Subject: Four-pole withdrawable breaker, 630 A

We build switchboards for hospitals and data centres, where a feeder breaker has to be exchanged while the rest of the board stays live. We need the moving half of a withdrawable four-pole moulded case breaker, about 10,000 a year. The fixed base is our own and stays as it is.

It carries 630 A continuously at 40 °C and breaks 50 kA at 415 V, 50 Hz, to IEC 60947-2, with 8 kV impulse and 5,000 operations. There is no auxiliary supply. The user sets the overload and short-circuit currents, and we seal the settings. Contact speed must not depend on the hand. It must trip even with the handle held, and show on, off or tripped. The handle should need 150 N at most and survive 250 N.

One fitter lifts it out by hand, so 14 kg at most. With everything that protrudes it may be 260 mm wide, 390 high and 280 deep. What comes through the door must pass an opening of 150 x 110 mm.

The base has jaws for upright blades 30 x 8 mm, in two rows of four at 45 mm pitch. The rows are 244 mm apart, and the blades end 42 mm behind the case. The earthed rails take two headed 10 mm pins a side, 50 mm apart. Four sockets take 12 mm hexagon posts, 154 mm apart across and 159 mm in height. A fixed cam halfway along the travel must open a closed breaker before its blades part.

Works cost should stay under 400 euros. Our plant moulds plastics, presses metal and assembles by hand. The presses blank copper up to 8 mm thick, and we have nobody to adjust poles one by one.

## Design

**Four poles in 260 mm**

The base fixes the pitch at 45 mm, so four poles need about 180 mm, and I make the case 185 mm wide. Steel side plates and rail pins bring that to 229 mm. What remains of the 260 mm is too little for a mechanism beside the poles. Its handle arms measure 54 mm over their outer faces, and 229 + 54 = 283 mm. The mechanism therefore straddles the third pole, in front of its contacts, and rods carry its motion to the other three.

For the contacts I compare a hinged arm with one break against a turning bridge with two. The arm needs a flexible braid of 630 / 3.5 = 180 mm² that bends at every operation, and one arc chute has to do all the work. The bridge needs no braid and puts two arcs in series. Its tips sit 37 mm from the axis and open by 20°, which leaves 11 mm between the nearest corners at each break. I take the bridge.

Each arc runs into nine steel plates, 1.5 mm thick at 3.3 mm pitch. At roughly 20 V a plate, 18 plates oppose some 360 V, against a phase peak of 415 × √2 / √3 = 339 V. That is a starting point, not proof of 50 kA. The fixed tips sit on horns that loop the current back beneath them, so a heavy fault throws the bridge open against its springs before the mechanism moves. From closed it can go 12°, or 37 × sin 12° = 7.7 mm at the middle of a tip.

Each pole lives in its own cassette, 32 mm wide. The two halves lap by 9 mm, so no seam leads straight out. Cassettes, rotors, base and inner cover are compression-moulded glass polyester (BMC), which does not soften beside hot copper. The process wants draft and no snaps, so the cassettes are riveted and the case is screwed.

**Copper the presses can cut**

The bars are 8 mm thick and at least 24 mm wide before the terminal: 630 / 192 = 3.3 A/mm². The bridge needs 12 mm of thickness, which the presses cannot blank. One forged bridge would need its pin hole machined. Two identical 6 mm blades side by side come off the press with the hole in them, and the cost aim decides for those. The tightest section is beside the bridge's pin: (19 − 5.7) × 12 = 160 mm², or 3.9 A/mm².

The pin hole is a short slot, so the bridge floats and both tips press alike. That is meant to spare adjusting the poles. I estimate 20 N a tip at first touch and 42 N after the rotor has run on by 4°. The moving tips are silvered tungsten-copper and the fixed ones silver tin oxide. Horns and plugs change thickness too much for blanking and are forged. One horn serves both ends of every pole.

**Faster than the hand**

Eight tips at 42 N and 37 mm need 12.4 N m on the rotor. A handle geared one to one gives 150 N × 89.5 mm = 13.4 N m. That barely holds the contacts and leaves their speed to the operator. I use an over-centre toggle instead. Two main springs run from the toggle's knee to the handle, and when their line crosses the upper pivot the knee snaps over. The lower links push two cranks on the insulating rods that pass through all four rotors.

The upper links hang from a latched cradle. When the catch turns, the cradle swings and its stop pin breaks the toggle, even with the handle held. Once let go, the handle stands at 28° of its 50°, between off and on. Pushing it to off relatches the cradle.

Flanges, links, cranks and handle arms are blanked from 2.5 mm S355. Cradle, lock and catch are blanked from 3 mm 16MnCr5 and case-hardened, because their edges slide under load. The handle, shields and outer covers are injection moulded.

**Sensing without a supply**

Bimetals would need no electronics, but each pole would have to be calibrated by hand. I fit a current transformer on each lower conductor: 630 A / 2,500 turns = 0.25 A feeds the board. A separate air-cored coil measures the current, because without iron it cannot saturate on a fault. The board releases a bought actuator whose magnet holds back a 50 N spring, and a fork carries its stroke to the catch. Returning the handle to off recocks it.

Two dials sit under a clear flap. A staple stands through the flap and takes the seal.

**Into the base**

The plugs end in 30 × 8 mm blades, keyed in the case by square collars so that they stay upright. The side plates carry the rail pins and hexagon posts, and are earthed through the rails. Two 12 mm steel bars join the plates and serve as grips. I allow 220 N on one, nearly twice the weight: 220 × 192 / 4 / 170 mm³ = 62 MPa, which S235 carries easily.

The base's cam turns a rocker at the rear of the case. The rocker pushes a slide forward, and the slide lifts the catch.

Besides the actuator I buy potentiometers, rivets, bridge pins, screws, nuts, conical washers and seals. Forgings, springs, coils, contact tips, the other pins, posts, spacers, insulating rods, steel bars and the board are beyond the plant too, and have to be ordered to drawing.

**Building it**

Tips and horns are brazed first, away from any plastic. Bridge and springs go into a rotor; rotor, conductors and chutes go into a cassette half, which is closed and riveted. Transformer, sensing coil and sleeve slide on from below. The mechanism is set over pole three, the other poles are stacked beside it, and the long rods are pushed through.

The pack drops into the base, and the plugs are bolted on with M10 screws. Inner cover, board, actuator, dial lid and flap follow, then the shields, button, front cover and handle. Rear bracket, side plates, bars and the seals over the cover's screws come last, and the unit is gauged in a master base.

**What holds, and what must be proved**

- 630 A at 40 °C: to be tested to IEC 60947-2, like the next three points. I estimate a loss of 150 W.
- 50 kA: missed so far, and still to be tested. No latch holds a bridge that a fault has thrown open, and there is no separate magnetic or pressure release behind the electronics. Each pole needs a flap driven by its arc's gas, and any of the four must turn the catch without waiting for the board, soon enough for the rotor to open before the bridge falls back; their area and speed have to be worked out, and they will take room beside the cassettes.
- 8 kV: to be tested. Copper of neighbouring poles is 45 − 26 = 19 mm apart at the plug collars, with walls between all but their last millimetre. A tab of the earthed side plate comes within about 11 mm of the outer upper plugs.
- 5,000 operations: missed so far, and still to be tested. The main springs' hooks are the weak spot, at an estimated 1,500 MPa or 0.8 of the wire's strength. I went that far to fit enough pull into this space, but a broken hook can keep the breaker from opening. The hooks must be coiled smaller than the spring, which shortens the arm that bends them; their size and stress have to be worked out.
- No auxiliary supply: the transformers feed the board; tripping times to be tested.
- Adjustable, sealable settings: met, with two dials and the staple at the flap. The front cover could still be unscrewed past a whole seal there, so 12 mm seals that tear when lifted cover its two screws above the dials.
- Speed independent of the hand: to be tested. At a friction of 0.15 I estimate only 1.15 times the force needed to close from rest. The sum has to be redone with the new hooks and the worst friction.
- Tripping with the handle held: provided by the cradle, to be tested.
- On, off and tripped: met, by the handle's positions, at 50°, 0° and 28°. The positions alone don't say which is which, so I, O and TRIP are moulded into the cover beside the handle's slot.
- Handle force of 150 N: estimated at 130 N, to be tested.
- 250 N on the handle: to be tested. The screw at its root sees 250 × 37.5 / 12 = 780 N.
- Mass: met, 11.8 kg of the 14 allowed.
- Size: met, 229 mm wide, 346 high and 251 deep with the handle straight out, against 260, 390 and 280.
- Door opening: met; the raised centre is 136 x 95 mm, the opening 150 x 110.
- Jaws, rails and sockets: met in their sizes and positions, and gauged on each unit. The 30 × 8 mm blades stand at 45 mm pitch in rows 2 × 122 = 244 mm apart and end 42 mm behind the case; the 10 mm pins are 50 mm apart, the 12 mm posts 2 × 77 = 154 and 82 + 77 = 159 mm.
- Opening before the blades part: to be tested in the base.
- Blanked copper up to 8 mm: met, with 8 mm bars and 6 mm blades.
- No adjusting of poles: not shown yet. The floating bridge evens the two tips of a pole; between poles, the rotor's run-on takes up 37 × sin 4° = 2.6 mm at the tips. The tolerances have to be added up against that, and the sensing coils' spread against the tripping limits.
- 400 euros: not costed; parts, tools and labour have to be priced at 10,000 a year. The paired blades, the common horn, the repeated chute parts and one tool for both dials serve it.

**Open points**

The model below doesn't have these yet:

- Gas flaps and smaller spring hooks: it can't be released without them.

design.py (build123d, millimetres) builds the pieces and their assembly, and ends with product, the parts list, where each made piece names the folder of its shop programs. Its other words: bodies: what moves as one, the first standing still; joins: how the copies of a body hold; joints: a tree, each at 0 in the pose drawn; after: joints that move first; holds_by: the pair that keeps a setting, or hand, or load; stops: copies that meet at the end of a range; loops: pins that close a linkage; followers: pushed along until they touch; springs: their two ends; order: each copy with the way it comes from, and how far; show: about six seconds of the product at work; stands: false if it is held, hung or bolted down; mounted: what a wall, door or bench holds; pushed: stays until it is moved on; part_of: the larger machine; limbs: a latch, tab or flap that bends as part of its piece; yearly: how many are made in a year; spec: the ratings, loads, sizes and flows of such a product; tools: tool points with their payload; unit: two parts of one bought reducer or screw; harnesses: wires and cables with their ends, holds and runs, cut to length. Part 1 of 2:

FILE: design.py
from math import acos, atan2, cos, degrees, dist, radians, sin

from build123d import *


CUT = Mode.SUBTRACT
DRAFT = 0.6

# Case. Seen from the front: X to the right, Y up from the middle, Z out from the rear face.
PITCH = 45
POLES = [PITCH * (i - 1.5) for i in range(4)]
WALLS, MECH_X = [-PITCH, 0, PITCH], POLES[2]
HALF_W, HALF_H, COVER_H, MIDDLE = 92.5, 138, 107, 169
FLOOR, BASE_Z, END_Z, DECK, RIM, FRONT, RAISED, WALL = 3, 74, 86, 76.5, 104.5, 110, 116, 2.5
TERMINAL_Y, PROBE_Y, MOUNT_Y, STRIP_SCREW_Y, GROOVE_Y, POLE_COVER_Z = 122, 123, 117.5, 127, 133.7, 15
MOUNTS = [(x, s * MOUNT_Y) for s in (1, -1) for x in (-PITCH, PITCH)]
COVER_SCREWS = [(-70, 65.5), (0, 87), (45, 87), (-8.5, -37), (53.5, -37)]
CASE_SCREWS = [(x, y) for x in WALLS for y in (-99.5, 99.5)]
TONGUE_Y, POLE_COVER_FACES, MOUNT_SEAT, CORED_Z = 130.15, (5.3, 7.3), 62, 58
COVER_SEAT, STRIP_SEAT, PILOT = 106.5, 88, 2.9
WINDOW = (-41, 84.5, -102, -61)
BLANK, PORT, BLANK_Z, PORT_Z = (-90.5, -41, -COVER_H, -85.5), (-82, -49, -100.5, -90), 108.7, 102
SLOT_W, SLOT_H = 14.5, 38.5
BUTTON = (11.5, -25.5)
BUTTON_GUIDE, BUTTON_COLLAR, BUTTON_SPRING, BUTTON_TRAVEL = (88, 91.5), (101.5, 103), (7.2, 0.5), 3.8

# Trip unit
LID_Z, DIALS, DIAL_Z, WELL_Z, BARB_Z, CATCH_BEND = 101, [(-13, -81), (55, -81)], 97, 98, 109.5, 4.8
HINGES, HINGE_Y, HINGE_Z, SEAL_EYE, FLAP_CATCH = (3, 43), -99.1, 107.4, (24.5, -67), (-13, -63.2)
LID_PEGS, LID_POSTS = [(-32, -69), (74, -69)], [(-32, -96), (74, -96)]
BOARD, BOARD_Z, BOARD_T = (-87, 87, -102, -56), 81, 1.6
BOARD_SCREWS = [(x, y) for x in (-82, 82) for y in (-97, -61)]
BOARD_TOP = BOARD_Z + BOARD_T
SOCKETS, SOCKET_Y, LEAD_SLOTS, LEAD_Y = [-69.5, -22.5, 39.5, 64.5], -64.5, [-69.5, -24.5, 38.5, 66.5], -76
ACTUATOR_Y, ACTUATOR_AXIS, ACTUATOR_EARS, EAR_T, ACTUATOR_SOCKET = -77.5, 8, [(MECH_X + x, -88) for x in (-14, 14)], 1.5, (-1, -85)
COCKED, FIRED, SPARE, PLUNGER_D, FORK_Y, FORK_SEAT = 1, 5.5, 0.8, 4, -51.7, 2.5  # the plunger's travel counts from where the reset leaves it
CT_Y, CT_STACK, CT_LEG, CT_WINDOW, CT_HEIGHT, COIL, BOBBIN_RIM = -64.5, 12, 4, 14.2, 12.1, 10.2, 1.15
BULKHEAD_Y, BULKHEAD_T, SLEEVE_H, SLEEVE_L, DUCT_Z = -101.8, 2.2, 6.15, 63.6, 10.85
SENSOR_Y, SENSOR, SENSOR_BUILD = -94, (40, 30.7, 8), 1
CT_LEG_Y = SLEEVE_H - 2 * CT_HEIGHT - CT_LEG / 2

ROTOR_Y, ROTOR_Z = 30, 33
CASSETTE_L, CASSETTE_V, WAIST, CASSETTE_W, CASSETTE_WALL, LAP, SEAL_U = 72, 30, 26.3, 16, 3, 9, 62
ROTOR_R, JOURNAL_R, ROTOR_SLOT, ROD_D, COUPLING_D, COUPLING = 23.5, 22, 6.3, 6, 5.9, (-10.4, 13.4)
TILT, OPEN, WIPE, BLOW_OFF = 15, 20, 4, 16  # degrees: rotor as the tips touch, contacts apart, rotor's overtravel, bridge thrown back by a fault
BLADE_T, BRIDGE_V, BRIDGE_HUB, BRIDGE_PIN, TIP_U, TIP = 6, 8, 9.5, 5, 37, (10, 12, 2.5)
BAR_T, BAR_V, BAR_START = 8, 14, 24
HORN_V, HORN_T, HORN_HEEL, HORN_END = 2 * TIP[2], 6.5, 31.5, 52
CONTACT_SPRING, SPRING_SEAT, SPRING_LUG, SPRING_V = (9.6, 1.8), -5.5, 13, 14.5
ARC_T, ARC_PLATES, ARC_TAB, CHEEK_X, CHEEK_T, CHUTE_END = 1.5, [-2.6 + 3.3 * i for i in range(9)], (46, 54), 11.25, 1.6, 62
RIVETS, RIVET_SINK = [(s * u, s * v) for s in (1, -1) for u, v in ((56.3, -9.3), (18.3, -21.6))], 2
PLUG_D, PLUG_COLLAR, BLADE, BLADE_END, PLUG_THREAD = 22, 26, (8, 30), 42, 18

PIVOT_Y, PIVOT_Z, SWING, TRIPPED = 32, 61, 25, 28
SHEET, BEND_R, LATCH_T = 2.5, 2, 3
UPPER_X, SPRING_X, LOWER_X, CRANK_X, FLANGE_X, ARM_X, FLANGE_TOP = 1.7, 14.4, 16.3, 19.1, 21.9, 24.7, 25
AXIS = (ROTOR_Y - PIVOT_Y, ROTOR_Z - PIVOT_Z)
CRADLE, LOCK, CATCH, TOP_PIN = (29, 24), (-43.5, 5.5), (-74, 17), (-0.5, 21)
ALIGN = [(-28, 2.3), (40, 6)]
UPPER_L, LOWER_L, LINK_W, CRANK_R, CRANK_ANGLE, CRANK_RIM = 16.7, 24.45, 12, 18, 40, 6.5
PIN_D, KNEE_D, PRESS, RUN, RELIEF = 5, 6, -0.03, 0.1, 0.05  # pins, what their holes have more, and what long pins have less beside their seats
LATCH_U, LATCH_V, LIP, NOSE, TAIL_END, HOOK = -38, 16.6, (-33.5, 12), (-35.2, 17.2), (-73.7, 7.2), 1.2
LATCHED, HOOKED, LOCK_TURN, CATCH_TURN, CAM_SLOPE = 1.05, 4.5, 17, 15, 30  # degrees: cradle on the lock, lock on the catch, lock and catch released, reset cam
RESET, CATCH_NOSE, CATCH_HEEL, TRIP_TAB, TRIP_TAB_R, TRIP_TAB_L = (-29.3, 23.5), (-81.5, 31.5), 3.8, (-62.5, 26), 4.5, 11
LATCH_SPRING, LATCH_SPRING_U, LATCH_SEATS = (6, 0.55), -64.7, (9, 19)
MAIN_SPRING, YOKE_X, YOKE_U, YOKE_V, YOKE_WEB, LOOP_V = (20, 3.3), 30, 14.5, (42, 46), 3, 40
ARM_NOSE, ARM_NOSE_R = (-19, 38), 4
SKIRT_R, SLIDE_R, SLIDE_ANGLE, SHIELD_W = (49, 51.2), (51.5, 53), 14.4, 34
HANDLE_ROOT, HANDLE_SEAT, HANDLE_TIP = 52, 58, 89.5
STUD_D, STUD_L, STUD_TAIL, SPACER = 6.5, 2.8, 4.5, (8, 6.2)
INTERLOCK, INTERLOCK_T, ROCKER, ROCKER_TOE, ROCKER_PLAY = (PITCH, -53.5), 3.5, (-43, -15), -10, 3

# Carriage. Seen from the side: u is the case's Y, v its Z.
PLATE_X, LIP_Y, LIP_Z, LIP_L, TAB_L = 96, 104.3, 102.7, 7, 27
TABS = [(74, 98), (-92, -62)]
POSTS, POST_X = (82, -77), 77
BARS, CARRY_D, CARRY_THREAD = [(170, 48), (-161, 48)], 12, 12
PLATE_SCREW, NUT_X, GUIDE_PINS, STOP_STUD = (-2, 7), 93.5, [(10, 19), (10, 69)], (-6, 96)
BRACKET_X, BRACKET_Y, ROCKER_LEG, BRACKET_SCREWS = (46.4, 90), (-58, -33), (-49.5, -34), [(PITCH, -65), (87, -22)]
# Riveted pins: (diameter, length) from the tip to the shoulder; then the tail's diameter
RACKING_PIN = [(3, 6), (12, 2), (8, 5), (10, 7)], 6
GUIDE_PIN = [(12, 2), (8, 5), (10, 5)], 6
STOP_PIN = [(6, 7)], 4
POST = [(12, 98)], 7
STUD = [(STUD_D, STUD_L)], STUD_TAIL
ROCKER_STUD = [(9, 1.2), (STUD_D, STUD_L)], STUD_TAIL
FRAME_PIN, HEAD_H = (6, 4), 1.3


def turned(point, angle, about=(0, 0)):
    u, v, a = point[0] - about[0], point[1] - about[1], radians(angle)
    return about[0] + u * cos(a) - v * sin(a), about[1] + u * sin(a) + v * cos(a)


def heading(start, end):
    return degrees(atan2(end[1] - start[1], end[0] - start[0]))


def along(start, length, angle):
    return turned((start[0] + length, start[1]), angle, start)


def knee(top, upper, bottom):
    """Where the links meet, on the folding side of the line from top to bottom."""
    span = dist(top, bottom)
    return along(top, upper, heading(top, bottom) - degrees(acos((upper**2 + span**2 - LOWER_L**2) / (2 * upper * span))))


def tilted(corners, angle):
    return [(*turned(c, angle), *c[2:]) for c in corners]


def opposite(corners):
    return [(-u, -v, *r) for u, v, *r in corners]


CRANK_OFF, CRANK_ON = (along(AXIS, CRANK_R, CRANK_ANGLE + a) for a in (OPEN, -WIPE))
TOP_ON = turned(TOP_PIN, -LATCHED, CRADLE)
KNEE, KNEE_ON = knee(TOP_PIN, UPPER_L, CRANK_OFF), knee(TOP_ON, UPPER_L, CRANK_ON)
TRIP = LATCHED + heading(CRADLE, KNEE_ON) - heading(CRADLE, knee(CRADLE, dist(CRADLE, KNEE_ON), CRANK_OFF))
THROW = LATCHED + heading(TOP_ON, KNEE_ON) - heading(TOP_PIN, KNEE)
TOGGLE_STOP = turned((TOP_PIN[0] + 10, TOP_PIN[1] + (LINK_W + PIN_D) / 2), heading(TOP_PIN, KNEE) + THROW, TOP_PIN)
ANCHOR = turned((0, LOOP_V), SWING)
RODS = [turned(COUPLING, TILT + OPEN + a) for a in (0, 180)]
ROTOR_STOP = turned((AXIS[0] + 14, AXIS[1] + CRANK_RIM + STUD_D / 2), heading((0, 0), RODS[0]), AXIS)
BAR_Z = {1: ROTOR_Z - BAR_V - BAR_T, -1: ROTOR_Z + BAR_V}  # rear face of the upper and of the lower conductor
LOAD_Z = BAR_Z[-1] + BAR_T / 2
SLEEVE_TUBES = [(0, 14.45, 6.4), (DUCT_Z - LOAD_Z, 14.85, 6.6)]  # place, half width and half height
SLEEVE_SOCKETS = [(LOAD_Z - ROTOR_Z, 6.2, 2), (DUCT_Z - ROTOR_Z, 6.35, 1.6)]  # place, half height and wall
GUIDE_STEP = PIVOT_Z + CATCH[1] + SPACER[0] / 2 + 0.2


def outline(corners):
    """A face from corners (x, y), or (x, y, radius), in either order."""
    if sum(a[0] * b[1] - a[1] * b[0] for a, b in zip(corners, corners[1:] + corners[:1])) < 0:
        corners = corners[::-1]
    with BuildSketch(mode=Mode.PRIVATE) as sketch:
        Polygon(*[c[:2] for c in corners], align=None)
        for x, y, *radius in corners:
            if radius:
                fillet(sketch.vertices().sort_by_distance((x, y, 0))[0], radius[0])
    return sketch.face()


def rectangle(x0, x1, y0, y1, *radius):
    return outline([(x, y, *radius) for x, y in ((x0, y0), (x1, y0), (x1, y1), (x0, y1))])


def drafted(faces, z0, z1, mode=Mode.ADD, draft=DRAFT):
    """Extrudes faces from z0 to z1, narrowing as they go."""
    solid = extrude(faces, abs(z1 - z0), dir=(0, 0, 1), taper=draft, mode=Mode.PRIVATE)
    add((solid if z1 > z0 else solid.mirror(Plane.XY)).moved(Location((0, 0, z0))), mode=mode)


def block(x0, x1, y0, y1, z0, z1, mode=Mode.ADD, draft=DRAFT):
    drafted(rectangle(x0, x1, y0, y1), z0, z1, mode, draft)


def rounds(points, d, z0, z1, mode=Mode.ADD, draft=DRAFT):
    """Round bosses or holes, d across at z0."""
    with BuildSketch(mode=Mode.PRIVATE) as sketch:
        with Locations(*points):
            Circle(d / 2)
    drafted(sketch.faces(), z0, z1, mode, draft)


def lead_slots():
    return [rectangle(x - 3, x + 3, LEAD_Y - 6, LEAD_Y + 6, 2) for x in LEAD_SLOTS]


def plate(face, thickness, *holes):
    """A flat piece; holes are (diameter, points)."""
    with BuildPart() as piece:
        with BuildSketch():
            add(face)
            for d, points in holes:
                with Locations(*points):
                    Circle(d / 2, mode=CUT)
        extrude(amount=thickness)
    return piece.part


def stepped(steps, z=0):
    """Diameters stacked along Z from z: (diameter, length)."""
    with BuildPart() as piece:
        for d, length in steps:
            rounds([(0, 0)], d, z, z + length, draft=0)
            z += length
    return piece.part


def tube(d, bore, length):
    with BuildPart() as piece:
        with BuildSketch():
            Circle(d / 2)
            Circle(bore / 2, mode=CUT)
        extrude(amount=length)
    return piece.part


def handed(piece, hand):
    return piece if hand > 0 else piece.mirror(Plane.YZ)


# ---- Case
def make_base():
    with BuildPart() as base:
        block(-HALF_W, HALF_W, -HALF_H, HALF_H, 0, END_Z)
        block(-95, 95, -COVER_H - 0.1, COVER_H + 0.1, END_Z, BASE_Z, CUT)
        seal = ROTOR_Y + SEAL_U
        with Locations(*[(x, 0) for x in POLES]):  # each pole has a bay of its own, whose walls back the cassette
            block(-16.9, 16.9, -60, ROTOR_Y + CASSETTE_L + 0.9, BASE_Z, FLOOR, CUT)
            block(-20.9, 20.9, SENSOR_Y - 1.5, CT_Y + 7, BASE_Z, FLOOR, CUT)  # transformer chamber
            block(-16, 16, BULKHEAD_Y - 1, SENSOR_Y, BASE_Z, FLOOR, CUT)
            block(-18.9, 18.9, seal - 2.4, seal + 2.4, BASE_Z, FLOOR, CUT)  # grooves of the cassette's rib and the sleeve's bulkhead
            block(-18.9, 18.9, BULKHEAD_Y - BULKHEAD_T - 0.85, BULKHEAD_Y + 0.85, BASE_Z, FLOOR, CUT)
        block(-88.4, 88.4, -4, 54, BASE_Z, FLOOR, CUT)  # room for rods and mechanism
        block(-88.4, 88.4, PIVOT_Y + ALIGN[1][0] - 3.5, PIVOT_Y + ALIGN[1][0] + 3.5, BASE_Z, 63.5, CUT)
        block(MECH_X - YOKE_X, MECH_X + YOKE_X, -52, 86, BASE_Z, 54, CUT)
        with Locations(*[Location((x, 0), a) for x in POLES for a in (0, 180)]):
            block(-15.5, 15.5, 93, 135.3, END_Z, FLOOR, CUT)  # terminal chambers
            block(-15.5, 15.5, 125, 142, END_Z, POLE_COVER_Z, CUT)
            block(-18.6, 18.6, TONGUE_Y - 1.65, TONGUE_Y + 1.65, END_Z, POLE_COVER_Z, CUT)  # grooves of the pole covers
        with Locations(*[Location((x, 0), a) for x in (-2 * PITCH, *WALLS, 2 * PITCH) for a in (0, 180)]):
            block(-4, 4, GROOVE_Y, 142, END_Z, 0, CUT)  # grooves for phase barriers
        with Locations(*[(x, 0) for x in WALLS]):
            for y0, y1 in ((-122, -98), (-46, -28), (-25, -7), (57, 84), (98, 122)):  # the walls are cored from the rear
                block(-3.6, 3.6, y0, y1, 0, CORED_Z if abs(y0) > 80 else 50, CUT)
            rounds([(0, s * STRIP_SCREW_Y) for s in (-1, 1)], PILOT, END_Z, END_Z - 13, CUT, 0)
        rounds([(x, s * MOUNT_Y) for x in WALLS for s in (-1, 1)], 9.6, END_Z, MOUNT_SEAT, CUT)
        rounds(MOUNTS, 5.5, MOUNT_SEAT, CORED_Z, CUT)
        key = PLUG_COLLAR / 2 + 0.2
        for s, a in ((1, 0), (-1, 180)):
            with Locations(*[Location((x, s * TERMINAL_Y), a) for x in POLES]):
                block(-19, 19, -17.5, 17, 0, -5)  # shrouds, which key the plugs' collars
                block(-key, key, -key, key, -5, 0, CUT)
                block(-8.5, 8.5, -14.5, -7.5, FLOOR, BAR_Z[s])  # seats of the conductors
                rounds([(0, 0)], PLUG_D + 0.4 + 0.021 * BAR_Z[s], BAR_Z[s], 0, CUT)
        block(-88, 88, seal - 3, seal + 3, FLOOR, ROTOR_Z - WAIST)  # seat of the cassettes
        rounds(CASE_SCREWS, PILOT, BASE_Z, BASE_Z - 13, CUT, 0)
        block(PITCH - 3.7, PITCH + 3.7, ROCKER[0] + 3, ROCKER[0] + 8, 50, 0)  # stop of the rocker
        rounds(BRACKET_SCREWS[:1], 8.5, FLOOR, 15)
        rounds(BRACKET_SCREWS, PILOT, 0, 12.5, CUT, 0)
        with Locations(INTERLOCK):  # guide of the interlock's slide, with a funnel
            block(-8, 8, -6, 4.5, BASE_Z, 40, CUT)
            block(-3.7, 3.7, -2.45, 2.45, 40, 0, CUT)
            block(-4.6, 4.6, -3.1, 3.6, 40, 37, CUT, 25)
        y, z = PLATE_SCREW
        for s in (-1, 1):
            block(s * 84, s * PLATE_X, y - 8, y + 8, 0, 15)  # pad of the side plate, with a pocket for its nut
            block(s * (NUT_X - 7.3), s * (NUT_X + 0.1), y - 5.3, y + 5.3, 0, z + 5.9, CUT)
            for post in POSTS:
                block(s * (POST_X - 14), s * (POST_X - 7), post - 7, post + 7, 0, -7)  # lug over the tip of the plate's tab
                block(s * (PLATE_X - BEND_R - TAB_L - 0.3), s * POST_X, post - 8, post + 8, 0, -SHEET - 0.2, CUT, 0)
                block(s * (POST_X - 7), s * 95, post - 7, post + 7, 0, 1.6, CUT)  # room for the posts' rivets
            with Locations(Location((s * 91, y, z), (0, 90, 0))):
                Cylinder(3.3, 16, mode=CUT)
    return base.part


def make_inner_cover():
    with BuildPart() as cover:
        block(-91.7, 91.7, 0.2 - COVER_H, COVER_H - 0.2, BASE_Z, RIM)
        block(-88.5, 88.5, -104, 104, RIM, DECK, CUT)
        rounds(COVER_SCREWS, 8.5, DECK, RIM)
        rounds(LID_PEGS + LID_POSTS, 6, DECK, LID_Z)
        rounds(LID_PEGS, 3, LID_Z, LID_Z + 2)
        rounds(BOARD_SCREWS + ACTUATOR_EARS, 7, DECK, BOARD_Z)
        for x0, x1, y0, y1 in ((-26.3, 26.3, -50.3, 80), (-YOKE_X - 1, YOKE_X + 1, -12, 62), (-18, 18, 0, 84.5)):  # opening for the mechanism
            block(MECH_X + x0, MECH_X + x1, y0, y1, DECK + 0.5, BASE_Z, CUT)
        with Locations(*[(x, 0) for x in POLES]):  # ribs that hold the cassettes down, and shut the terminal chambers
            block(-18.4, 18.4, ROTOR_Y + SEAL_U - 1.9, ROTOR_Y + SEAL_U + 1.9, BASE_Z, ROTOR_Z + CASSETTE_V)
            for s in (-1, 1):
                block(-15.1, 15.1, s * 105, s * 108.5, BASE_Z, END_Z - 0.1)
            block(-15.1, 15.1, BULKHEAD_Y - BULKHEAD_T - 2.2, BULKHEAD_Y - BULKHEAD_T - 0.2, BASE_Z, BASE_Z - 4)
        with Locations(*[(x, 0) for x in POLES if x != MECH_X]):
            block(-10, 10, -37, -34, BASE_Z, ROTOR_Z + WAIST)
        with Locations(BUTTON):  # the button's guide reaches under the fork and over the catch's tab
            block(-6.4, 6.4, -29, -24.9, DECK, GUIDE_STEP + 3.3)
            block(-6, 6, -27, -13, GUIDE_STEP, GUIDE_STEP + 3.3)
            block(-5.7, 5.7, -19, -13.3, GUIDE_STEP, BUTTON_GUIDE[1])
            block(-5.4, 5.4, -16, 5, *BUTTON_GUIDE)
            block(-1.75, 1.75, -2.05, 2.05, *BUTTON_GUIDE[::-1], CUT)
        rounds(COVER_SCREWS, PILOT, RIM, RIM - 13, CUT, 0)
        rounds(BOARD_SCREWS + ACTUATOR_EARS, 2.4, BOARD_Z, BASE_Z, CUT, 0)
        rounds(CASE_SCREWS, 4, DECK, BASE_Z, CUT)
        drafted(lead_slots(), DECK, BASE_Z, CUT)
    return cover.part


def make_front_cover():
    inside, pivot = FRONT - WALL, Location((MECH_X, PIVOT_Y, PIVOT_Z), (0, 90, 0))
    with BuildPart() as collar:
        block(MECH_X - 17.8, MECH_X + 17.8, PIVOT_Y - 41, PIVOT_Y + 41, RAISED, RAISED + 6)
        with Locations(Location((MECH_X, PIVOT_Y, RAISED + 4.5 - 220), (0, 90, 0))):
            Cylinder(220, 40, mode=Mode.INTERSECT)
    with BuildPart() as cover:
        drafted(rectangle(-HALF_W, HALF_W, -COVER_H, COVER_H, 1), inside, FRONT)
        for s in (-1, 1):
            block(-91.4, 91.4, s * (COVER_H - 0.3), s * (COVER_H - WALL), inside, RIM)
        drafted(rectangle(MECH_X - 68, MECH_X + 68, PIVOT_Y - 47.5, PIVOT_Y + 47.5, 2), FRONT, RAISED, draft=6)
        fillet(cover.edges().group_by(Axis.Z)[-1], 0.8)
        block(MECH_X - 65.3, MECH_X + 65.3, PIVOT_Y - 44.8, PIVOT_Y + 44.8, inside, RAISED - WALL, CUT, 6)
        add(collar.part)
        block(MECH_X - 17.4, MECH_X + 17.4, PIVOT_Y - 41, PIVOT_Y + 41, RAISED - WALL, 92)
        with Locations(pivot):
            Cylinder(SLIDE_R[1] + 0.3, 36, mode=CUT)  # guide of the slot shield
        block(MECH_X - SLOT_W, MECH_X + SLOT_W, PIVOT_Y - SLOT_H, PIVOT_Y + SLOT_H, RAISED + 6, 90, CUT)
        rounds(COVER_SCREWS, 11, inside, RIM)
        rounds(COVER_SCREWS, 7.4, FRONT, COVER_SEAT, CUT)
        rounds(COVER_SCREWS, 4, COVER_SEAT, RIM, CUT)
        block(*WINDOW, FRONT, inside, CUT)
        block(MECH_X - 7.5, MECH_X + 7.5, WINDOW[3] - 1, WINDOW[3] + 5.5, FRONT, inside, CUT)  # finger notch of the flap
        for x in HINGES:
            block(x - 2.5, x + 2.5, WINDOW[2] - 1, HINGE_Y + 1.3, HINGE_Z + 1.4, FRONT)
        block(BLANK[0], BLANK[1] + 1, BLANK[2] - 1, BLANK[3], FRONT, BLANK_Z, CUT)
        block(PORT[0] - 1.8, PORT[1] + 1.8, PORT[2] - 1.8, PORT[3] + 1.8, inside, PORT_Z)  # port under the blank cover
        block(*PORT, BLANK_Z, PORT_Z, CUT)
        with Locations(BUTTON):
            block(-4.8, 4.8, -4.1, 4.1, inside, BUTTON_COLLAR[1])  # guide of the button, with a funnel
            block(-3.3, 3.3, -2.6, 2.6, BUTTON_COLLAR[1], BUTTON_COLLAR[1] + 1, CUT, 45)
            block(-2.4, 2.4, -1.7, 1.7, FRONT, BUTTON_COLLAR[1], CUT)
        x, y = -BLANK[0], BLANK[3]  # seam beside the window
        drafted(outline([(WINDOW[1] - 1, y), (x, y), (x, -108), (x - 1, -108), (x - 1, y - 1), (WINDOW[1] - 1, y - 1)]), FRONT, FRONT - 0.5, CUT)
        off, tripped, on = (PIVOT_Y + turned((0, 74), SWING - a)[0] for a in (0, TRIPPED, 2 * SWING))
        with BuildSketch(Plane.XY.offset(RAISED)):  # I, O and TRIP, level with the handle in its three positions
            with Locations((MECH_X + 27, on)):
                Rectangle(1.2, 7)
            with Locations((MECH_X + 27, off)):
                Circle(3.5)
                Circle(2.3, mode=CUT)
            with Locations((MECH_X + 21.2, tripped - 2)):
                Polygon((0, 3.2), (0.9, 3.2), (0.9, 0), (1.7, 0), (1.7, 3.2), (2.6, 3.2), (2.6, 4), (0, 4), align=None)
                Polygon((3.6, 0), (4.4, 0), (4.4, 1.6), (4.6, 1.6), (5.3, 0), (6.2, 0), (5.5, 1.6), (6.2, 1.6), (6.2, 4), (3.6, 4), align=None)
                Polygon((7.2, 0), (8, 0), (8, 4), (7.2, 4), align=None)
                Polygon((9, 0), (9.8, 0), (9.8, 1.6), (11.6, 1.6), (11.6, 4), (9, 4), align=None)
                with Locations((4.9, 2.8), (10.3, 2.8)):
                    Rectangle(1, 0.8, mode=CUT)
        extrude(amount=-0.4, mode=CUT)
    return cover.part


STRIP_SLOPE = Plane((0, COVER_H, 102), x_dir=(1, 0, 0), z_dir=(0, sin(radians(13)), cos(radians(13))))


def make_terminal_cover():
    probes, mounts = [(x, PROBE_Y) for x in POLES], MOUNTS[:2]
    screws = [(x, STRIP_SCREW_Y) for x in WALLS]
    with BuildPart() as cover:
        block(-91.5, 91.5, COVER_H + 0.1, 137.3, END_Z, 104)
        split(bisect_by=STRIP_SLOPE, keep=Keep.BOTTOM)
        with BuildPart(mode=CUT):  # hollow back
            block(-89.3, 89.3, COVER_H + 2.2, GROOVE_Y - 2.1, END_Z, 104)
            with Locations(*[(x, 0) for x in POLES]):
                block(-16.4, 16.4, 125, 135.2, END_Z, 104)
            with Locations(*[(x, 0) for x in WALLS]):  # walls between the poles
                block(-0.9, 0.9, COVER_H, GROOVE_Y, 104, END_Z, CUT)
            rounds([*probes, *mounts, (0, MOUNT_Y)], 13, 104, END_Z, CUT)
            rounds([(0, MOUNT_Y)], 9, END_Z, 104)
            rounds(screws, 10.6, 104, END_Z, CUT)
            split(bisect_by=STRIP_SLOPE.offset(-2), keep=Keep.BOTTOM)
        rounds(mounts, 9.6, 102, END_Z, CUT)
        rounds(probes, 9.6, 102, STRIP_SEAT, CUT)
        rounds(probes, 2.5, STRIP_SEAT, END_Z, CUT)  # floors pass a probe, and keep the gas from the operator
        rounds(screws, 7.2, 102, STRIP_SEAT, CUT)
        rounds(screws, 4, STRIP_SEAT, END_Z, CUT)
        with Locations(*[(x, 0) for x in (-2 * PITCH, *WALLS, 2 * PITCH)]):
            block(-4.2, 4.2, GROOVE_Y - 0.1, 142, 100, END_Z, CUT)
    return cover.part


def make_pole_cover():
    """Its Z is the case's Y, from the middle of the tongues; its Y runs to the rear."""
    length, (inside, outside) = END_Z - POLE_COVER_Z, POLE_COVER_FACES
    with BuildPart() as cover:
        block(-14.6, 14.6, 0, length, 0, outside)
        block(-12.6, 12.6, -1, length + 1, 0, inside, CUT)
        with BuildSketch(Plane.YZ.offset(12.6)):  # tapered tongue
            Polygon((0, -1.5), (length, -0.8), (length, 0.8), (0, 1.5), align=None)
        extrude(amount=5.1)
        mirror(about=Plane.YZ)
        with Locations(*[(x, length - y) for x in range(-10, 11, 5) for y in (10, 24)]):
            block(-1.1, 1.1, -5.5, 5.5, outside, inside, CUT)  # vents
        drafted(outline([(-5, 0.5), (1, 0.5), (-2, 12)]), outside, outside + 1.5, draft=10)  # thumb rib
        rounds([(8, 4)], 5, outside, outside + 0.6, draft=30)  # pip
    return cover.part


def make_blank_cover():
    x0, x1, y0, y1 = BLANK
    with BuildPart() as cover:
        block(x0 + 0.3, x1 - 0.2, y0, y1 - 0.3, BLANK_Z, FRONT)
        block(x0, x0 + 3, -100.5, -94.5, FRONT, BLANK_Z, CUT)  # notch for a screwdriver
        with BuildSketch(Plane.YZ.offset((PORT[0] + PORT[1]) / 2)):  # snap hooks, whose ramps let go when it is prised
            for y, s in ((PORT[2] + 0.15, -1), (PORT[3] - 0.15, 1)):
                hook = [(0, BLANK_Z), (0, PORT_Z + 0.05), (0.5, PORT_Z - 0.5), (0.5, PORT_Z - 0.7), (-0.2, PORT_Z - 2.2), (-1.1, PORT_Z - 2.2), (-1.3, BLANK_Z)]
                add(outline([(y + s * out, z) for out, z in hook]))
        extrude(amount=4, both=True)
    return cover.part


# ---- Trip unit
def make_trip_lid():
    x0, x1, y0, y1 = WINDOW
    top = LID_Z + 2
    with BuildPart() as lid:
        block(x0 + 0.2, x1 + 1.8, y0 - 1.7, y1 + 1.8, LID_Z, FRONT - WALL)
        block(x0 + 0.3, x0 + 4, y0 + 0.3, y1 - 0.3, FRONT - WALL, FRONT)
        block(x0 + 4, x1, y0, y1, FRONT - WALL, top, CUT)
        block(x0 + 3, -10, -97, -87, top, top + 1.5)
        block(x0 + 1.6, x0 + 2.8, y0 + 1, y1 - 1, LID_Z, FRONT - 1.8, CUT)  # cored
        with Locations(FLAP_CATCH):  # the flap's catch springs from a well with a window for its core
            block(-6, 6, -3.2, 4, LID_Z, WELL_Z - 2)
            block(-4.2, 4.2, 1, 5, FRONT - WALL, top, CUT)
            block(-4.2, 4.2, -1.5, 2.6, top, WELL_Z, CUT)
            block(-3, 3, -1.4, 0.15, WELL_Z - 2, WELL_Z, CUT, 0)
        with BuildSketch(Plane.YZ.shift_origin((0, FLAP_CATCH[1], 0)).offset(FLAP_CATCH[0])):
            Polygon((0.15, WELL_Z), (1.5, WELL_Z), (1.05, BARB_Z + 1), (0.2, BARB_Z + 1), (-0.6, BARB_Z + 0.2), (-0.6, BARB_Z), (0, BARB_Z), align=None)
        extrude(amount=3, both=True)
        with Locations(*[(x, HINGE_Y) for x in HINGES]):  # saddles of the flap's pins
            block(-2.5, 2.5, -3.2, 2.6, top, FRONT - WALL)
            block(-2.5, 2.5, -2.6, 2.6, FRONT - WALL, HINGE_Z + 1.2)
            block(-3, 3, -1.3, 1.3, HINGE_Z + 1.2, HINGE_Z - 1.3, CUT)
            block(-1.1, 1.1, -2.5, 1.2, LID_Z, HINGE_Z - 3, CUT)
        with Locations(SEAL_EYE):  # staple for the seal's wire
            block(-3.2, 3.2, -1, 1, top, FRONT)
            block(-1.5, 1.5, -1.2, 1.2, LID_Z, FRONT - 1.6, CUT)
        rounds(DIALS, 10, top, LID_Z, CUT)
        rounds(LID_PEGS, 3.3, top, LID_Z, CUT)
        with BuildSketch(Plane.XY.offset(top)):  # ticks of the dials
            with Locations(*DIALS):
                with PolarLocations(7.2, 7, -60, 350):
                    Rectangle(2, 1)
        extrude(amount=-0.3, mode=CUT)
    return lid.part


def make_dial_flap():
    x0, x1, _, y1 = WINDOW
    inside = HINGE_Z + 1
    with BuildPart() as flap:
        block(x0 + 4.3, x1 - 0.3, HINGE_Y, y1 - 0.3, inside, FRONT)
        block(MECH_X - 7, MECH_X + 7, y1 - 1, y1 + 2.5, inside, FRONT)  # finger tab
        with Locations(FLAP_CATCH):  # ledge under the catch
            block(-3.5, 3.5, -0.1, 3, FRONT, inside, CUT)
            block(-3.5, 3.5, -1, 3, FRONT, BARB_Z - 0.1, CUT)
        with Locations(SEAL_EYE):  # the lid's staple stands through the floor of this well
            drafted(rectangle(-7, 7, -5, 5, 4), inside, LID_Z + 2)
            drafted(rectangle(-5.5, 5.5, -3.5, 3.5, 2.5), FRONT, LID_Z + 3.4, CUT)
            block(-3.7, 3.7, -1.7, 1.7, LID_Z + 3.4, LID_Z + 2, CUT)
        with Locations(*[Location((x, HINGE_Y, HINGE_Z), (0, 90, 0)) for x in HINGES]):
            Cylinder(2.5, 10)
        with Locations(*[(x, HINGE_Y) for x in HINGES]):
            block(-5, 5, 0, 2.5, HINGE_Z, inside, draft=0)
            block(-2.8, 2.8, -4, 4.2, FRONT, 104, CUT, 0)
        with Locations(*[Location((x, HINGE_Y, HINGE_Z), (0, 90, 0)) for x in HINGES]):
            Cylinder(1.2, 6)
    return flap.part


def d_shaft(d):
    with BuildSketch(mode=Mode.PRIVATE) as section:
        Circle(d / 2)
        split(bisect_by=Plane.XZ.offset(d / 4), keep=Keep.BOTTOM)
    return section.face()


def make_dial():
    with BuildPart() as dial:
        rounds([(0, 0)], 9.5, 0, 7.6)
        rounds([(0, 0)], 12, 0, LID_Z - DIAL_Z - 0.3)  # keeps it under the lid
        rounds([(0, 0)], 8, 0, 2, CUT)
        drafted(d_shaft(6.1), 0, 5.6, CUT, 0)
        drafted(outline([(-0.6, -3.5), (0.6, -3.5), (0.6, 0.8), (2, 0.8), (0, 3.8), (-2, 0.8), (-0.6, 0.8)]), 7.6, 6.8, CUT, 0)
    return dial.part


def make_button():
    """Its tip is guided in the front cover and its foot in the inner cover, on which its shoulder stops."""
    with BuildPart() as button:
        block(-2.1, 2.1, -1.4, 1.4, BUTTON_COLLAR[1], FRONT - 0.2)
        block(-4.3, 4.3, -3.7, 3.7, *BUTTON_COLLAR)
        block(-2.4, 2.4, -1.85, 1.85, BUTTON_COLLAR[0], BUTTON_GUIDE[1] + BUTTON_TRAVEL)
        block(-1.6, 1.6, -1.85, 1.85, BUTTON_COLLAR[0], PIVOT_Z + TRIP_TAB[1] + 0.4)
    return button.part


def make_board():
    lugs = [(x + dx, y) for x, y in DIALS for dx in (-4.8, 4.8)]
    return plate(rectangle(*BOARD, 2) - lead_slots(), BOARD_T, (3.2, BOARD_SCREWS + ACTUATOR_EARS), (7, LID_PEGS + LID_POSTS), (2.8, lugs))


def make_potentiometer():
    with BuildPart() as body:
        drafted(rectangle(-4.75, 4.75, -5.6, 5, 0.8), 0, 10, draft=0)
        rounds([(0, 0)], 7, 10, 15, draft=0)  # M7 bush
        rounds([(0, 0)], 6.1, 15, 4, CUT, 0)
    return body.part


def make_potentiometer_shaft():
    with BuildPart() as shaft:
        rounds([(0, 0)], 6, 4.1, 16, draft=0)
        drafted(d_shaft(6), 16, 20, draft=0)
    return shaft.part


def make_actuator():
    """A magnet holds its plunger against a spring, until a pulse cancels the flux."""
    with BuildPart() as frame:
        block(-10, 10, -15, 15, 0, 16, draft=0)
        with Locations(*[(x - MECH_X, y - ACTUATOR_Y) for x, y in ACTUATOR_EARS]):
            block(-4, 4, -3.5, 3.5, 0, EAR_T, draft=0)
            rounds([(0, 0)], 3.1, 0, EAR_T, CUT, 0)
        with Locations(Location((0, 0, ACTUATOR_AXIS), (-90, 0, 0))):
            add(stepped([(8.1, 15 + FIRED), (PLUNGER_D + RUN, 12)], -14), mode=CUT)
    return frame.part


def make_plunger():  # its end is knurled
    return stepped([(8, 15 - SPARE), (PLUNGER_D, FORK_Y - FORK_SEAT - ACTUATOR_Y - 1)], SPARE - 14)


FORK_AXIS = BOARD_TOP + ACTUATOR_AXIS - PIVOT_Z - FLANGE_TOP - RUN


def make_fork():
    """It rides on the flanges. Its hub strikes the catch; at reset the support arms push its tips, and so recock the actuator."""
    tip = PIVOT_Y + turned(ARM_NOSE, SWING)[0] - ARM_NOSE_R - FORK_Y
    half = [(4, -8), (26.4, -6, 3), (26.4, tip - 12), (28, tip - 7), (28, tip), (22.4, tip), (22.4, -0.3, 3)]
    with BuildPart() as fork:
        drafted(outline(half + [(-x, *rest) for x, *rest in half[::-1]]), 0, 4)
        block(-4.5, 4.5, -10, 0, 0, 2 * FORK_AXIS)
        for s in (-1, 1):
            block(s * (ARM_X + 0.1), s * 28, tip - 6, tip, 0, 9.5)
        with Locations(Location((0, -FORK_SEAT, FORK_AXIS), (90, 0, 0))):
            add(make_rod(PLUNGER_D - 0.04, 10), mode=CUT)
    return fork.part


def leg_section(grow, radius):
    """The outline round the transformer's wound leg."""
    return rectangle(-CT_LEG / 2 - grow, CT_LEG / 2 + grow, -CT_STACK / 2 - grow, CT_STACK / 2 + grow, *radius)


def make_ct_core():
    """Two of these angles close the ring."""
    x, y = CT_WINDOW + CT_LEG, CT_HEIGHT + CT_LEG
    return plate(outline([(-x, -y, 2), (CT_WINDOW, -y), (CT_WINDOW, -CT_HEIGHT), (-CT_WINDOW, -CT_HEIGHT), (-CT_WINDOW, y), (-x, y, 2)]), CT_STACK)


def make_ct_bobbin():
    with BuildPart() as bobbin:
        former, rim = leg_section(1.3, [1.2]), leg_section(COIL + 1.7, [8])
        drafted(former, 0, CT_WINDOW - 1.3, draft=0)
        loft([Pos(Z=CT_WINDOW - 1.3) * former, Pos(Z=CT_WINDOW - BOBBIN_RIM) * rim])
        drafted(rim, CT_WINDOW - BOBBIN_RIM, CT_WINDOW - 0.1, draft=0)
        drafted(leg_section(0.2, []), CT_WINDOW, 0, CUT)
        mirror(about=Plane.XY)
    return bobbin.part


def make_ct_winding():
    with BuildPart() as winding:
        with BuildSketch():
            add(leg_section(COIL + 1.3, [COIL + 1.2]))
            add(leg_section(1.3, [1.2]), mode=CUT)
        extrude(amount=CT_WINDOW - 1.3, both=True)
    return winding.part


def make_ct_sleeve():
    """Two tubes reach from a bulkhead into the cassette: one insulates the load conductor, the other leads the arc's gas past the coils."""
    seat, (outer, bore, width) = BULKHEAD_Y - SENSOR_Y, SENSOR
    with BuildPart() as sleeve:
        block(-18, 18, FLOOR - LOAD_Z, BASE_Z - LOAD_Z - 0.1, 0, BULKHEAD_T)
        block(-1, 1, 1 - outer / 2, outer / 2 - 1, 0, seat)  # seat of the sensing coil
        block(-1, 1, -bore / 2, bore / 2, 0, seat - width)
        for y, x, high in SLEEVE_TUBES:
            with Locations((0, y)):
                drafted(rectangle(-x, x, -high, high, 2), 0, -SLEEVE_L)
                for end in (BULKHEAD_T, -SLEEVE_L):
                    block(1.85 - x, x - 1.85, 1.85 - high, high - 1.85, end, (BULKHEAD_T - SLEEVE_L) / 2, CUT)
    return sleeve.part


def make_coil_former():
    outer, bore, width = SENSOR
    with BuildPart() as former:
        rounds([(0, 0)], outer - 2 * SENSOR_BUILD, 0, width - 2 * SENSOR_BUILD)
        rounds([(0, 0)], bore + 2 * SENSOR_BUILD, width - 2 * SENSOR_BUILD, 0, CUT)
    return former.part


def make_sensing_coil():
    """Wound all round its former. It has no iron, so it can't saturate."""
    former = make_coil_former()
    with BuildPart() as coil:
        add(tube(*SENSOR))
        add(former.moved(Pos(Z=SENSOR_BUILD)), mode=CUT)
        rounds([(0, -sum(SENSOR[:2]) / 4)], 2, SENSOR[2], SENSOR[2] / 2, CUT, 0)  # gap between its first and last turn
    return coil.part


# ---- Poles
def rebate(gap):
    end = CASSETTE_L - 2.2 - gap
    side = [(12, gap - 16), (21.7 + gap, gap - 16), (21.7 + gap, gap - 24), (end, gap - 24), (end, 28.2 - gap), (25 + gap, 28.2 - gap), (25 + gap, 24 - gap), (12, 16 - gap)]
    return outline(side + opposite(side))


def make_cassette(hand):
    """The left half's rim laps over the right half all round, so that no seam leads straight out."""
    side = [(CASSETTE_L, -WAIST), (CASSETTE_L, CASSETTE_V), (21.5, CASSETTE_V), (17, WAIST)]
    chamber = [(15, -9), (28, -9), (28, -HORN_V), (CASSETTE_L - 5, -HORN_V), (CASSETTE_L - 5, 26.7), (22, 26.7), (11, 18.7)]
    ears = [(u - AXIS[0], v - AXIS[1]) for u, v in ALIGN]
    body, rim, lined = outline(side + opposite(side)), CASSETTE_W + LAP, CASSETTE_WALL + CHEEK_T
    bar = (-BAR_V - BAR_T - 0.3, 0.5 - BAR_V)
    with BuildPart() as half:
        drafted(body, CASSETTE_WALL, 0)
        for u, v in ears:
            drafted(outline([(u - 10, 25), (u + 10, 25), (u + 5.5, v + 6, 4), (u - 5.5, v + 6, 4)]), CASSETTE_WALL, 0)
        block(SEAL_U - 1.5, SEAL_U + 1.5, 0.1 - WAIST, CASSETTE_V - 0.1, 0, -2)  # rib that keeps the gas out of the bay
        if hand > 0:
            drafted(body, CASSETTE_WALL, rim)
            drafted(rebate(0), rim, CASSETTE_W, CUT)
        else:
            drafted(body, CASSETTE_WALL, CASSETTE_W - LAP)
            drafted(rebate(0.15), CASSETTE_W - LAP, CASSETTE_W)
        rounds([(0, 0)], 2 * ROTOR_R + 1.1, rim, CASSETTE_WALL, CUT)
        with PolarLocations(0, 2):
            drafted(outline(chamber), rim, lined, CUT)
            block(27.9, CHUTE_END + 0.1, -HORN_V - 0.2, 26.7, rim, CASSETTE_WALL, CUT)  # pockets of chute, horn and conductor
            block(BAR_START - 0.4, HORN_END + 0.5, -HORN_V - HORN_T - 0.5, 0.3 - HORN_V, rim, CASSETTE_WALL, CUT)
            block(BAR_START - 0.4, HORN_HEEL + 0.6, bar[0], -HORN_V, rim, CASSETTE_WALL, CUT)
            block(BAR_START - 0.4, CHUTE_END + 0.2, *bar, rim, CASSETTE_WALL, CUT)
            block(CHUTE_END - 2, 75, *bar, rim, CASSETTE_WALL + 0.7, CUT)
        for v in (0, 16):  # vents at the line end
            block(CHUTE_END, 75, v, v + 6, rim, lined, CUT)
        block(-75, -CHUTE_END, -26.7, -17, rim, lined, CUT)  # port at the load end, and sockets of the sleeve's tubes
        for v, high, z in SLEEVE_SOCKETS:
            block(-75, 4.2 - CASSETTE_L, v - high, v + high, rim, z, CUT)
        rounds([(0, 0)], 2 * JOURNAL_R + 0.3, CASSETTE_WALL, 0, CUT, 0)
        rounds(ears, ROD_D + 0.1, CASSETTE_WALL, 0, CUT, 0)
        rounds(RIVETS, 3.6, rim, RIVET_SINK, CUT)
        rounds(RIVETS, 5.8, 0, RIVET_SINK, CUT)
    return handed(half.part, hand)


def make_rotor(hand, reamed=True):
    shoulder, inside = CASSETTE_WALL + 0.2, CASSETTE_W - ROTOR_SLOT
    land = [(-9, BRIDGE_V), (SPRING_SEAT, 10), (SPRING_SEAT, 19.6), (0, 21.3), (0, 25), (-25, 25), (-25, BRIDGE_V)]
    with BuildPart() as half:
        rounds([(0, 0)], 2 * ROTOR_R, shoulder, inside)
        with PolarLocations(0, 2):
            drafted(outline(land), inside, CASSETTE_W)
        rounds([(0, 0)], 2 * ROTOR_R, shoulder, CASSETTE_W, Mode.INTERSECT)
        rounds([(0, 0)], 2 * JOURNAL_R, shoulder, 0)
        rounds([(0, 0)], 23, 0, 6, CUT)
        rounds([(0, 0)], 10, 6, 3)
        rounds([(0, 0)], BRIDGE_PIN + 0.15, inside, inside - 4, CUT)
        rounds([COUPLING, turned(COUPLING, 180)], ROD_D + 1, 0, 1.5, CUT, 30)  # lead-ins
        rounds([COUPLING, turned(COUPLING, 180)], ROD_D if reamed else 5.6, CASSETTE_W, 0, CUT, 0 if reamed else DRAFT)
    return handed(half.part, hand)


def make_bridge_blade(stock=0):
    """Two of them, side by side under the same tips, make a bridge. It floats on its pin, so that both tips press alike."""
    root = [(3.5, -BRIDGE_HUB), (5.5, -BRIDGE_V), (26, -BRIDGE_V, 3)]
    back = [(33, BRIDGE_V, 4), (20.5, BRIDGE_V, 2), (17, 15.5, 1.5), (SPRING_LUG, 19), (SPRING_LUG, BRIDGE_HUB)]
    arm = [*tilted(root, TILT), (29.8, 1, 1.5), (31.5 + 1.7 * stock, -stock), (43 - stock, -stock), (45, 2, 2), (45, 10.5, 3), *tilted(back, TILT)]
    with BuildSketch() as blade:
        add(outline(arm + opposite(arm)))
        SlotOverall(BRIDGE_PIN + 0.7, BRIDGE_PIN + RUN, rotation=90, mode=CUT)
    return plate(blade.face(), BLADE_T)


def make_conductor(end):
    hole = TERMINAL_Y - end * ROTOR_Y
    edge = [(BAR_START, 12.75, 1), (CHUTE_END - 0.2, 12.75), (CHUTE_END - 0.2, 12), (hole + 12, 12, 4)]
    return plate(outline(edge + [(u, -x, *r) for u, x, *r in edge[::-1]]), BAR_T, (11, [(hole, 0)]))


def make_horn():
    """It loops the current back under the fixed tip, which throws the bridge open on a fault and drives the arc along it into the chute."""
    with BuildPart() as horn:
        drafted(rectangle(BAR_START, HORN_END, -12.5, 12.5, 1.5), 0, HORN_T, draft=3)
        drafted(rectangle(BAR_START, HORN_HEEL, -12.5, 12.5, 1.5), 0, HORN_V + HORN_T - BAR_V, draft=3)
    return horn.part


def make_tip():
    with BuildPart() as tip:
        with BuildSketch():
            RectangleRounded(*TIP[:2], 1)
        extrude(amount=TIP[2])
    return tip.part


def make_arc_plate():
    x, tab = CHEEK_X, CHEEK_X + CHEEK_T - 0.1
    edge = [(48, 8.25, 2), (36, 8.25, 1), (36, x, 1), (ARC_TAB[0], x), (ARC_TAB[0], tab, 0.7), (ARC_TAB[1], tab, 0.7), (ARC_TAB[1], x), (59, x, 1)]
    return plate(outline([(53, 0, 1.5)] + edge + [(u, -y, *r) for u, y, *r in edge[::-1]]), ARC_T)


def make_cheek():
    with BuildPart() as cheek:
        with BuildSketch():
            add(rectangle(28.3, CHUTE_END - 0.3, 0.15 - HORN_V, 26.3, 1))
            with Locations(*[(sum(ARC_TAB) / 2, v) for v in ARC_PLATES]):
                Rectangle(ARC_TAB[1] - ARC_TAB[0] + 0.2, ARC_T + 0.1, mode=CUT)
        extrude(amount=CHEEK_T)
    return cheek.part


def make_plug(end, stock=0):
    length, neck, (thick, high) = BAR_Z[end] + BLADE_END, BAR_Z[end] + 16, BLADE
    with BuildPart() as plug:
        for s in (-1, 1):
            drafted(rectangle(neck - 8, length, -high / 2, high / 2, 3), 0, s * thick / 2, draft=4)
        with BuildSketch(Plane.XZ):  # lead-in
            Polygon((0, -thick), (length - 20, -thick), (length + 10, 0), (length - 20, thick), (0, thick), align=None)
        extrude(amount=high, both=True, mode=Mode.INTERSECT)
        shoulder = BAR_Z[end] + RUN
        with BuildPart():  # square collar: it keys the blade, and bears on the base
            for s in (-1, 1):
                drafted(rectangle(shoulder - 1.8, shoulder + 6, -PLUG_COLLAR / 2, PLUG_COLLAR / 2, 1), 0, s * PLUG_COLLAR / 2, draft=3)
            if not stock:
                split(bisect_by=Plane.YZ.offset(shoulder))
        with BuildSketch():
            add(outline([(-2 * stock, 0), (neck + 7, 0), (neck + 7, 3), (neck, PLUG_D / 2), (-stock, PLUG_D / 2)]))
        revolve(axis=Axis.X)
        if not stock:
            with Locations(Plane.YZ):
                add(stepped([(10, PLUG_THREAD), (8.5, 5)]), mode=CUT)  # M10
    return plug.part


# ---- Mechanism
def make_flange():
    """The springs swing in its notch. The handle stops on the horn at ON, and on the seat of the reset pin at OFF."""
    horn = [(*turned((YOKE_U, v), -SWING), r) for v, r in ((YOKE_V[1] + 2, 1), (YOKE_V[0] - 2.5, 1.3))]
    seat = along(RESET, PIN_D / 2, 213)
    corners = [(CATCH[0] - 6.5, 11, 4), (-50, -2, 5), (-35, -5, 3), (-26.5, -39, 5), (5, -39, 5), (0.5, -9.3, 3), (47, -1, 5), (47, 14, 5), (39, 35, 3), *horn, (24, 31, 3), (13, 6, 4), (-17, 6, 4),
               (*along(seat, -7, 123), 3), (*along(seat, (FLANGE_TOP - seat[1]) / sin(radians(123)), 123), 1.3), (CATCH[0] - 6.5, FLANGE_TOP, 4)]
    with BuildSketch() as flange:
        add(outline(corners))
        with Locations(Location(AXIS, TILT + (OPEN - WIPE) / 2)):
            with Locations(Location(COUPLING, heading((0, 0), COUPLING) + 90)):
                SlotOverall(15, 8, mode=CUT)  # way of the coupling rod
    return plate(flange.face(), SHEET, (FRAME_PIN[1] + RUN, [CRADLE, LOCK, CATCH]), (ROD_D + RUN, ALIGN), (STUD_TAIL + RUN, [(0, 0), AXIS, ROTOR_STOP]))


def make_cradle():
    """The reset pin climbs its cam to the very end, so that a handle which has not latched springs back."""
    cam = along(RESET, PIN_D / 2, -90 - CAM_SLOPE)
    corners = [(LATCH_U, LATCH_V), (LATCH_U + 0.7, LIP[1], 0.5), (-32, LIP[1], 2), (-26, 7, 3), (-15, 7, 2), (-12.5, 10.8, 2), (4, 10.5, 6), (9, 7.8, 4), (15, 7.8, 6), (35.5, 18, 6), (35.5, 30.5, 6),
               (-6, 27.5, 6), (*along(cam, 9, -CAM_SLOPE), 6), (*along(cam, -4.2, -CAM_SLOPE), 1), (NOSE[0] + 0.9, LATCH_V, 0.5)]
    return plate(outline(corners), LATCH_T, (FRAME_PIN[0] + RUN, [CRADLE]), (PIN_D + RUN, [TOP_PIN]), (PIN_D + PRESS, [TOGGLE_STOP]))


def spring_peg(v, way):
    return [(LATCH_SPRING_U + way * u, v + way * up, *r) for u, up, *r in ((2, 0), (2, 2.5, 1), (-2, 2.5, 1), (-2, 0))]


def make_lock():
    """Its nose holds the cradle, and its tail lies on the catch. At reset the cradle presses the lip and lifts the tail over the catch's hook."""
    corners = [TAIL_END, (TAIL_END[0] + 3, TAIL_END[1], 0.5), *[(*along(TAIL_END, length, -LOCK_TURN), 2) for length in (5, 26.5)], (LIP[0], -0.7, 5), (*LIP, 0.5), (LATCH_U - 0.7, LIP[1], 0.5),
               (*along(NOSE, -3.5, -HOOKED - LATCHED), 0.5), NOSE, (NOSE[0], 21.3, 1.5), (-42, 21.3, 2.5), (-49, LATCH_SEATS[0], 2), *spring_peg(LATCH_SEATS[0], 1),
               (-68.3, LATCH_SEATS[0], 2), (-70.5, 10.2, 2), (TAIL_END[0], 10.2, 1)]
    return plate(outline(corners), LATCH_T, (FRAME_PIN[0] + RUN, [LOCK]))


def catch_face():
    """The fork strikes its nose, the button presses its tab, and the interlock lifts its heel, which stops under the inner cover."""
    heel = [(*turned((u, BASE_Z - PIVOT_Z), CATCH_TURN, CATCH), 1.5) for u in (-92, -81)]
    (tail, ledge), (u, v), back = turned(TAIL_END, HOOKED, LOCK), CATCH_NOSE, CATCH[0] - 6
    corners = [(tail - 0.25, ledge), (tail + HOOK, ledge), (tail + HOOK - 0.3, -0.7, 0.5), (back + 1.5, -0.7, 2), (back, CATCH_HEEL, 0.5), (-90, CATCH_HEEL, 2), *heel,
               (back, CATCH[1], 2), (back, v - 6, 2), (u, v - 2, 2), (u, v + 2, 2), (-72, v + 2, 2), (-67, TRIP_TAB[1], 3), TRIP_TAB, (TRIP_TAB[0], LATCH_SEATS[1]), *spring_peg(LATCH_SEATS[1], -1)[::-1],
               (CATCH[0] + 6, LATCH_SEATS[1], 0.5), (CATCH[0] + 6, 11.3, 5), (tail - 0.25, 11.3, 0.5)]
    with BuildSketch(mode=Mode.PRIVATE) as face:
        add(outline(corners))
        with Locations(CATCH):
            Circle((FRAME_PIN[0] + RUN) / 2, mode=CUT)
    return face.face()


def make_catch():
    u, v = TRIP_TAB
    with BuildPart() as catch:
        extrude(catch_face(), LATCH_T, dir=(0, 0, 1))
        bend(Plane((u, v, -TRIP_TAB_R), x_dir=(1, 0, 0), z_dir=(0, -1, 0)), v - LATCH_SEATS[1], TRIP_TAB_R, LATCH_T)
        block(u + TRIP_TAB_R, u + TRIP_TAB_R + LATCH_T, LATCH_SEATS[1], v, -TRIP_TAB_R, -TRIP_TAB_R - TRIP_TAB_L, draft=0)
    return catch.part


def make_link(length, knee_hole, far_hole):
    with BuildSketch() as link:
        with Locations((length / 2, 0)):
            SlotCenterToCenter(length, LINK_W)
    return plate(link.face(), SHEET, (knee_hole, [(0, 0)]), (far_hole, [(length, 0)]))


def make_crank():
    pin = along((0, 0), CRANK_R, CRANK_ANGLE)
    rods = [turned(COUPLING, TILT + a) for a in (0, 180)]
    with BuildSketch() as crank:
        add(outline([*rods, pin]))
        offset(amount=CRANK_RIM)
    return plate(crank.face(), SHEET, (ROD_D, rods), (STUD_TAIL + RUN, [pin]), (STUD_D + RUN, [(0, 0)]))

def make_support_arm():
    """The main springs seat its fork on the handle stud."""
    nose, slot = ARM_NOSE[0] - ARM_NOSE_R, STUD_D + 2 * RUN
    with BuildSketch() as arm:
        add(outline([(11, YOKE_V[0], 0.5), (nose, YOKE_V[0], ARM_NOSE_R), (nose, 29, 5), (-7.5, -6, 2), (8, -6, 2), (11, 20, 5)]))
        with Locations((0, -5)):
            SlotCenterToCenter(10, slot, rotation=90, mode=CUT)
    return plate(arm.face(), SHEET, (PIN_D + PRESS, [turned(RESET, -SWING)]))


def pin_profile(d, length, seat=None):
    """The (radius, z) corners of a pin with lead-ins, relieved on both sides of its seat if it has one."""
    r = (d - RELIEF) / 2 if seat else d / 2
    half = [(r - 0.2, 0), (r, 0.5)] + ([(r, (length - seat) / 2 - 0.5), (d / 2, (length - seat) / 2)] if seat else [])
    return half + [(r, length - z) for r, z in half[::-1]]


def make_pin(d, length, seat=None):
    with BuildPart() as pin:
        with BuildSketch(Plane.XZ):
            add(outline([(0, 0), *pin_profile(d, length, seat), (0, length)]))
        revolve(axis=Axis.Z)
    return pin.part


def make_yoke():
    """Each main spring hooks round the web between two slots."""
    with BuildSketch() as yoke:
        RectangleRounded(2 * YOKE_X, 2 * YOKE_U, 2)
        with GridLocations(2 * SPRING_X, 2 * YOKE_WEB + 7.2, 2, 2):
            RectangleRounded(4.2, 7.2, 1, mode=CUT)
    return plate(yoke.face(), YOKE_V[1] - YOKE_V[0], (4, [(0, 0)]))  # M4
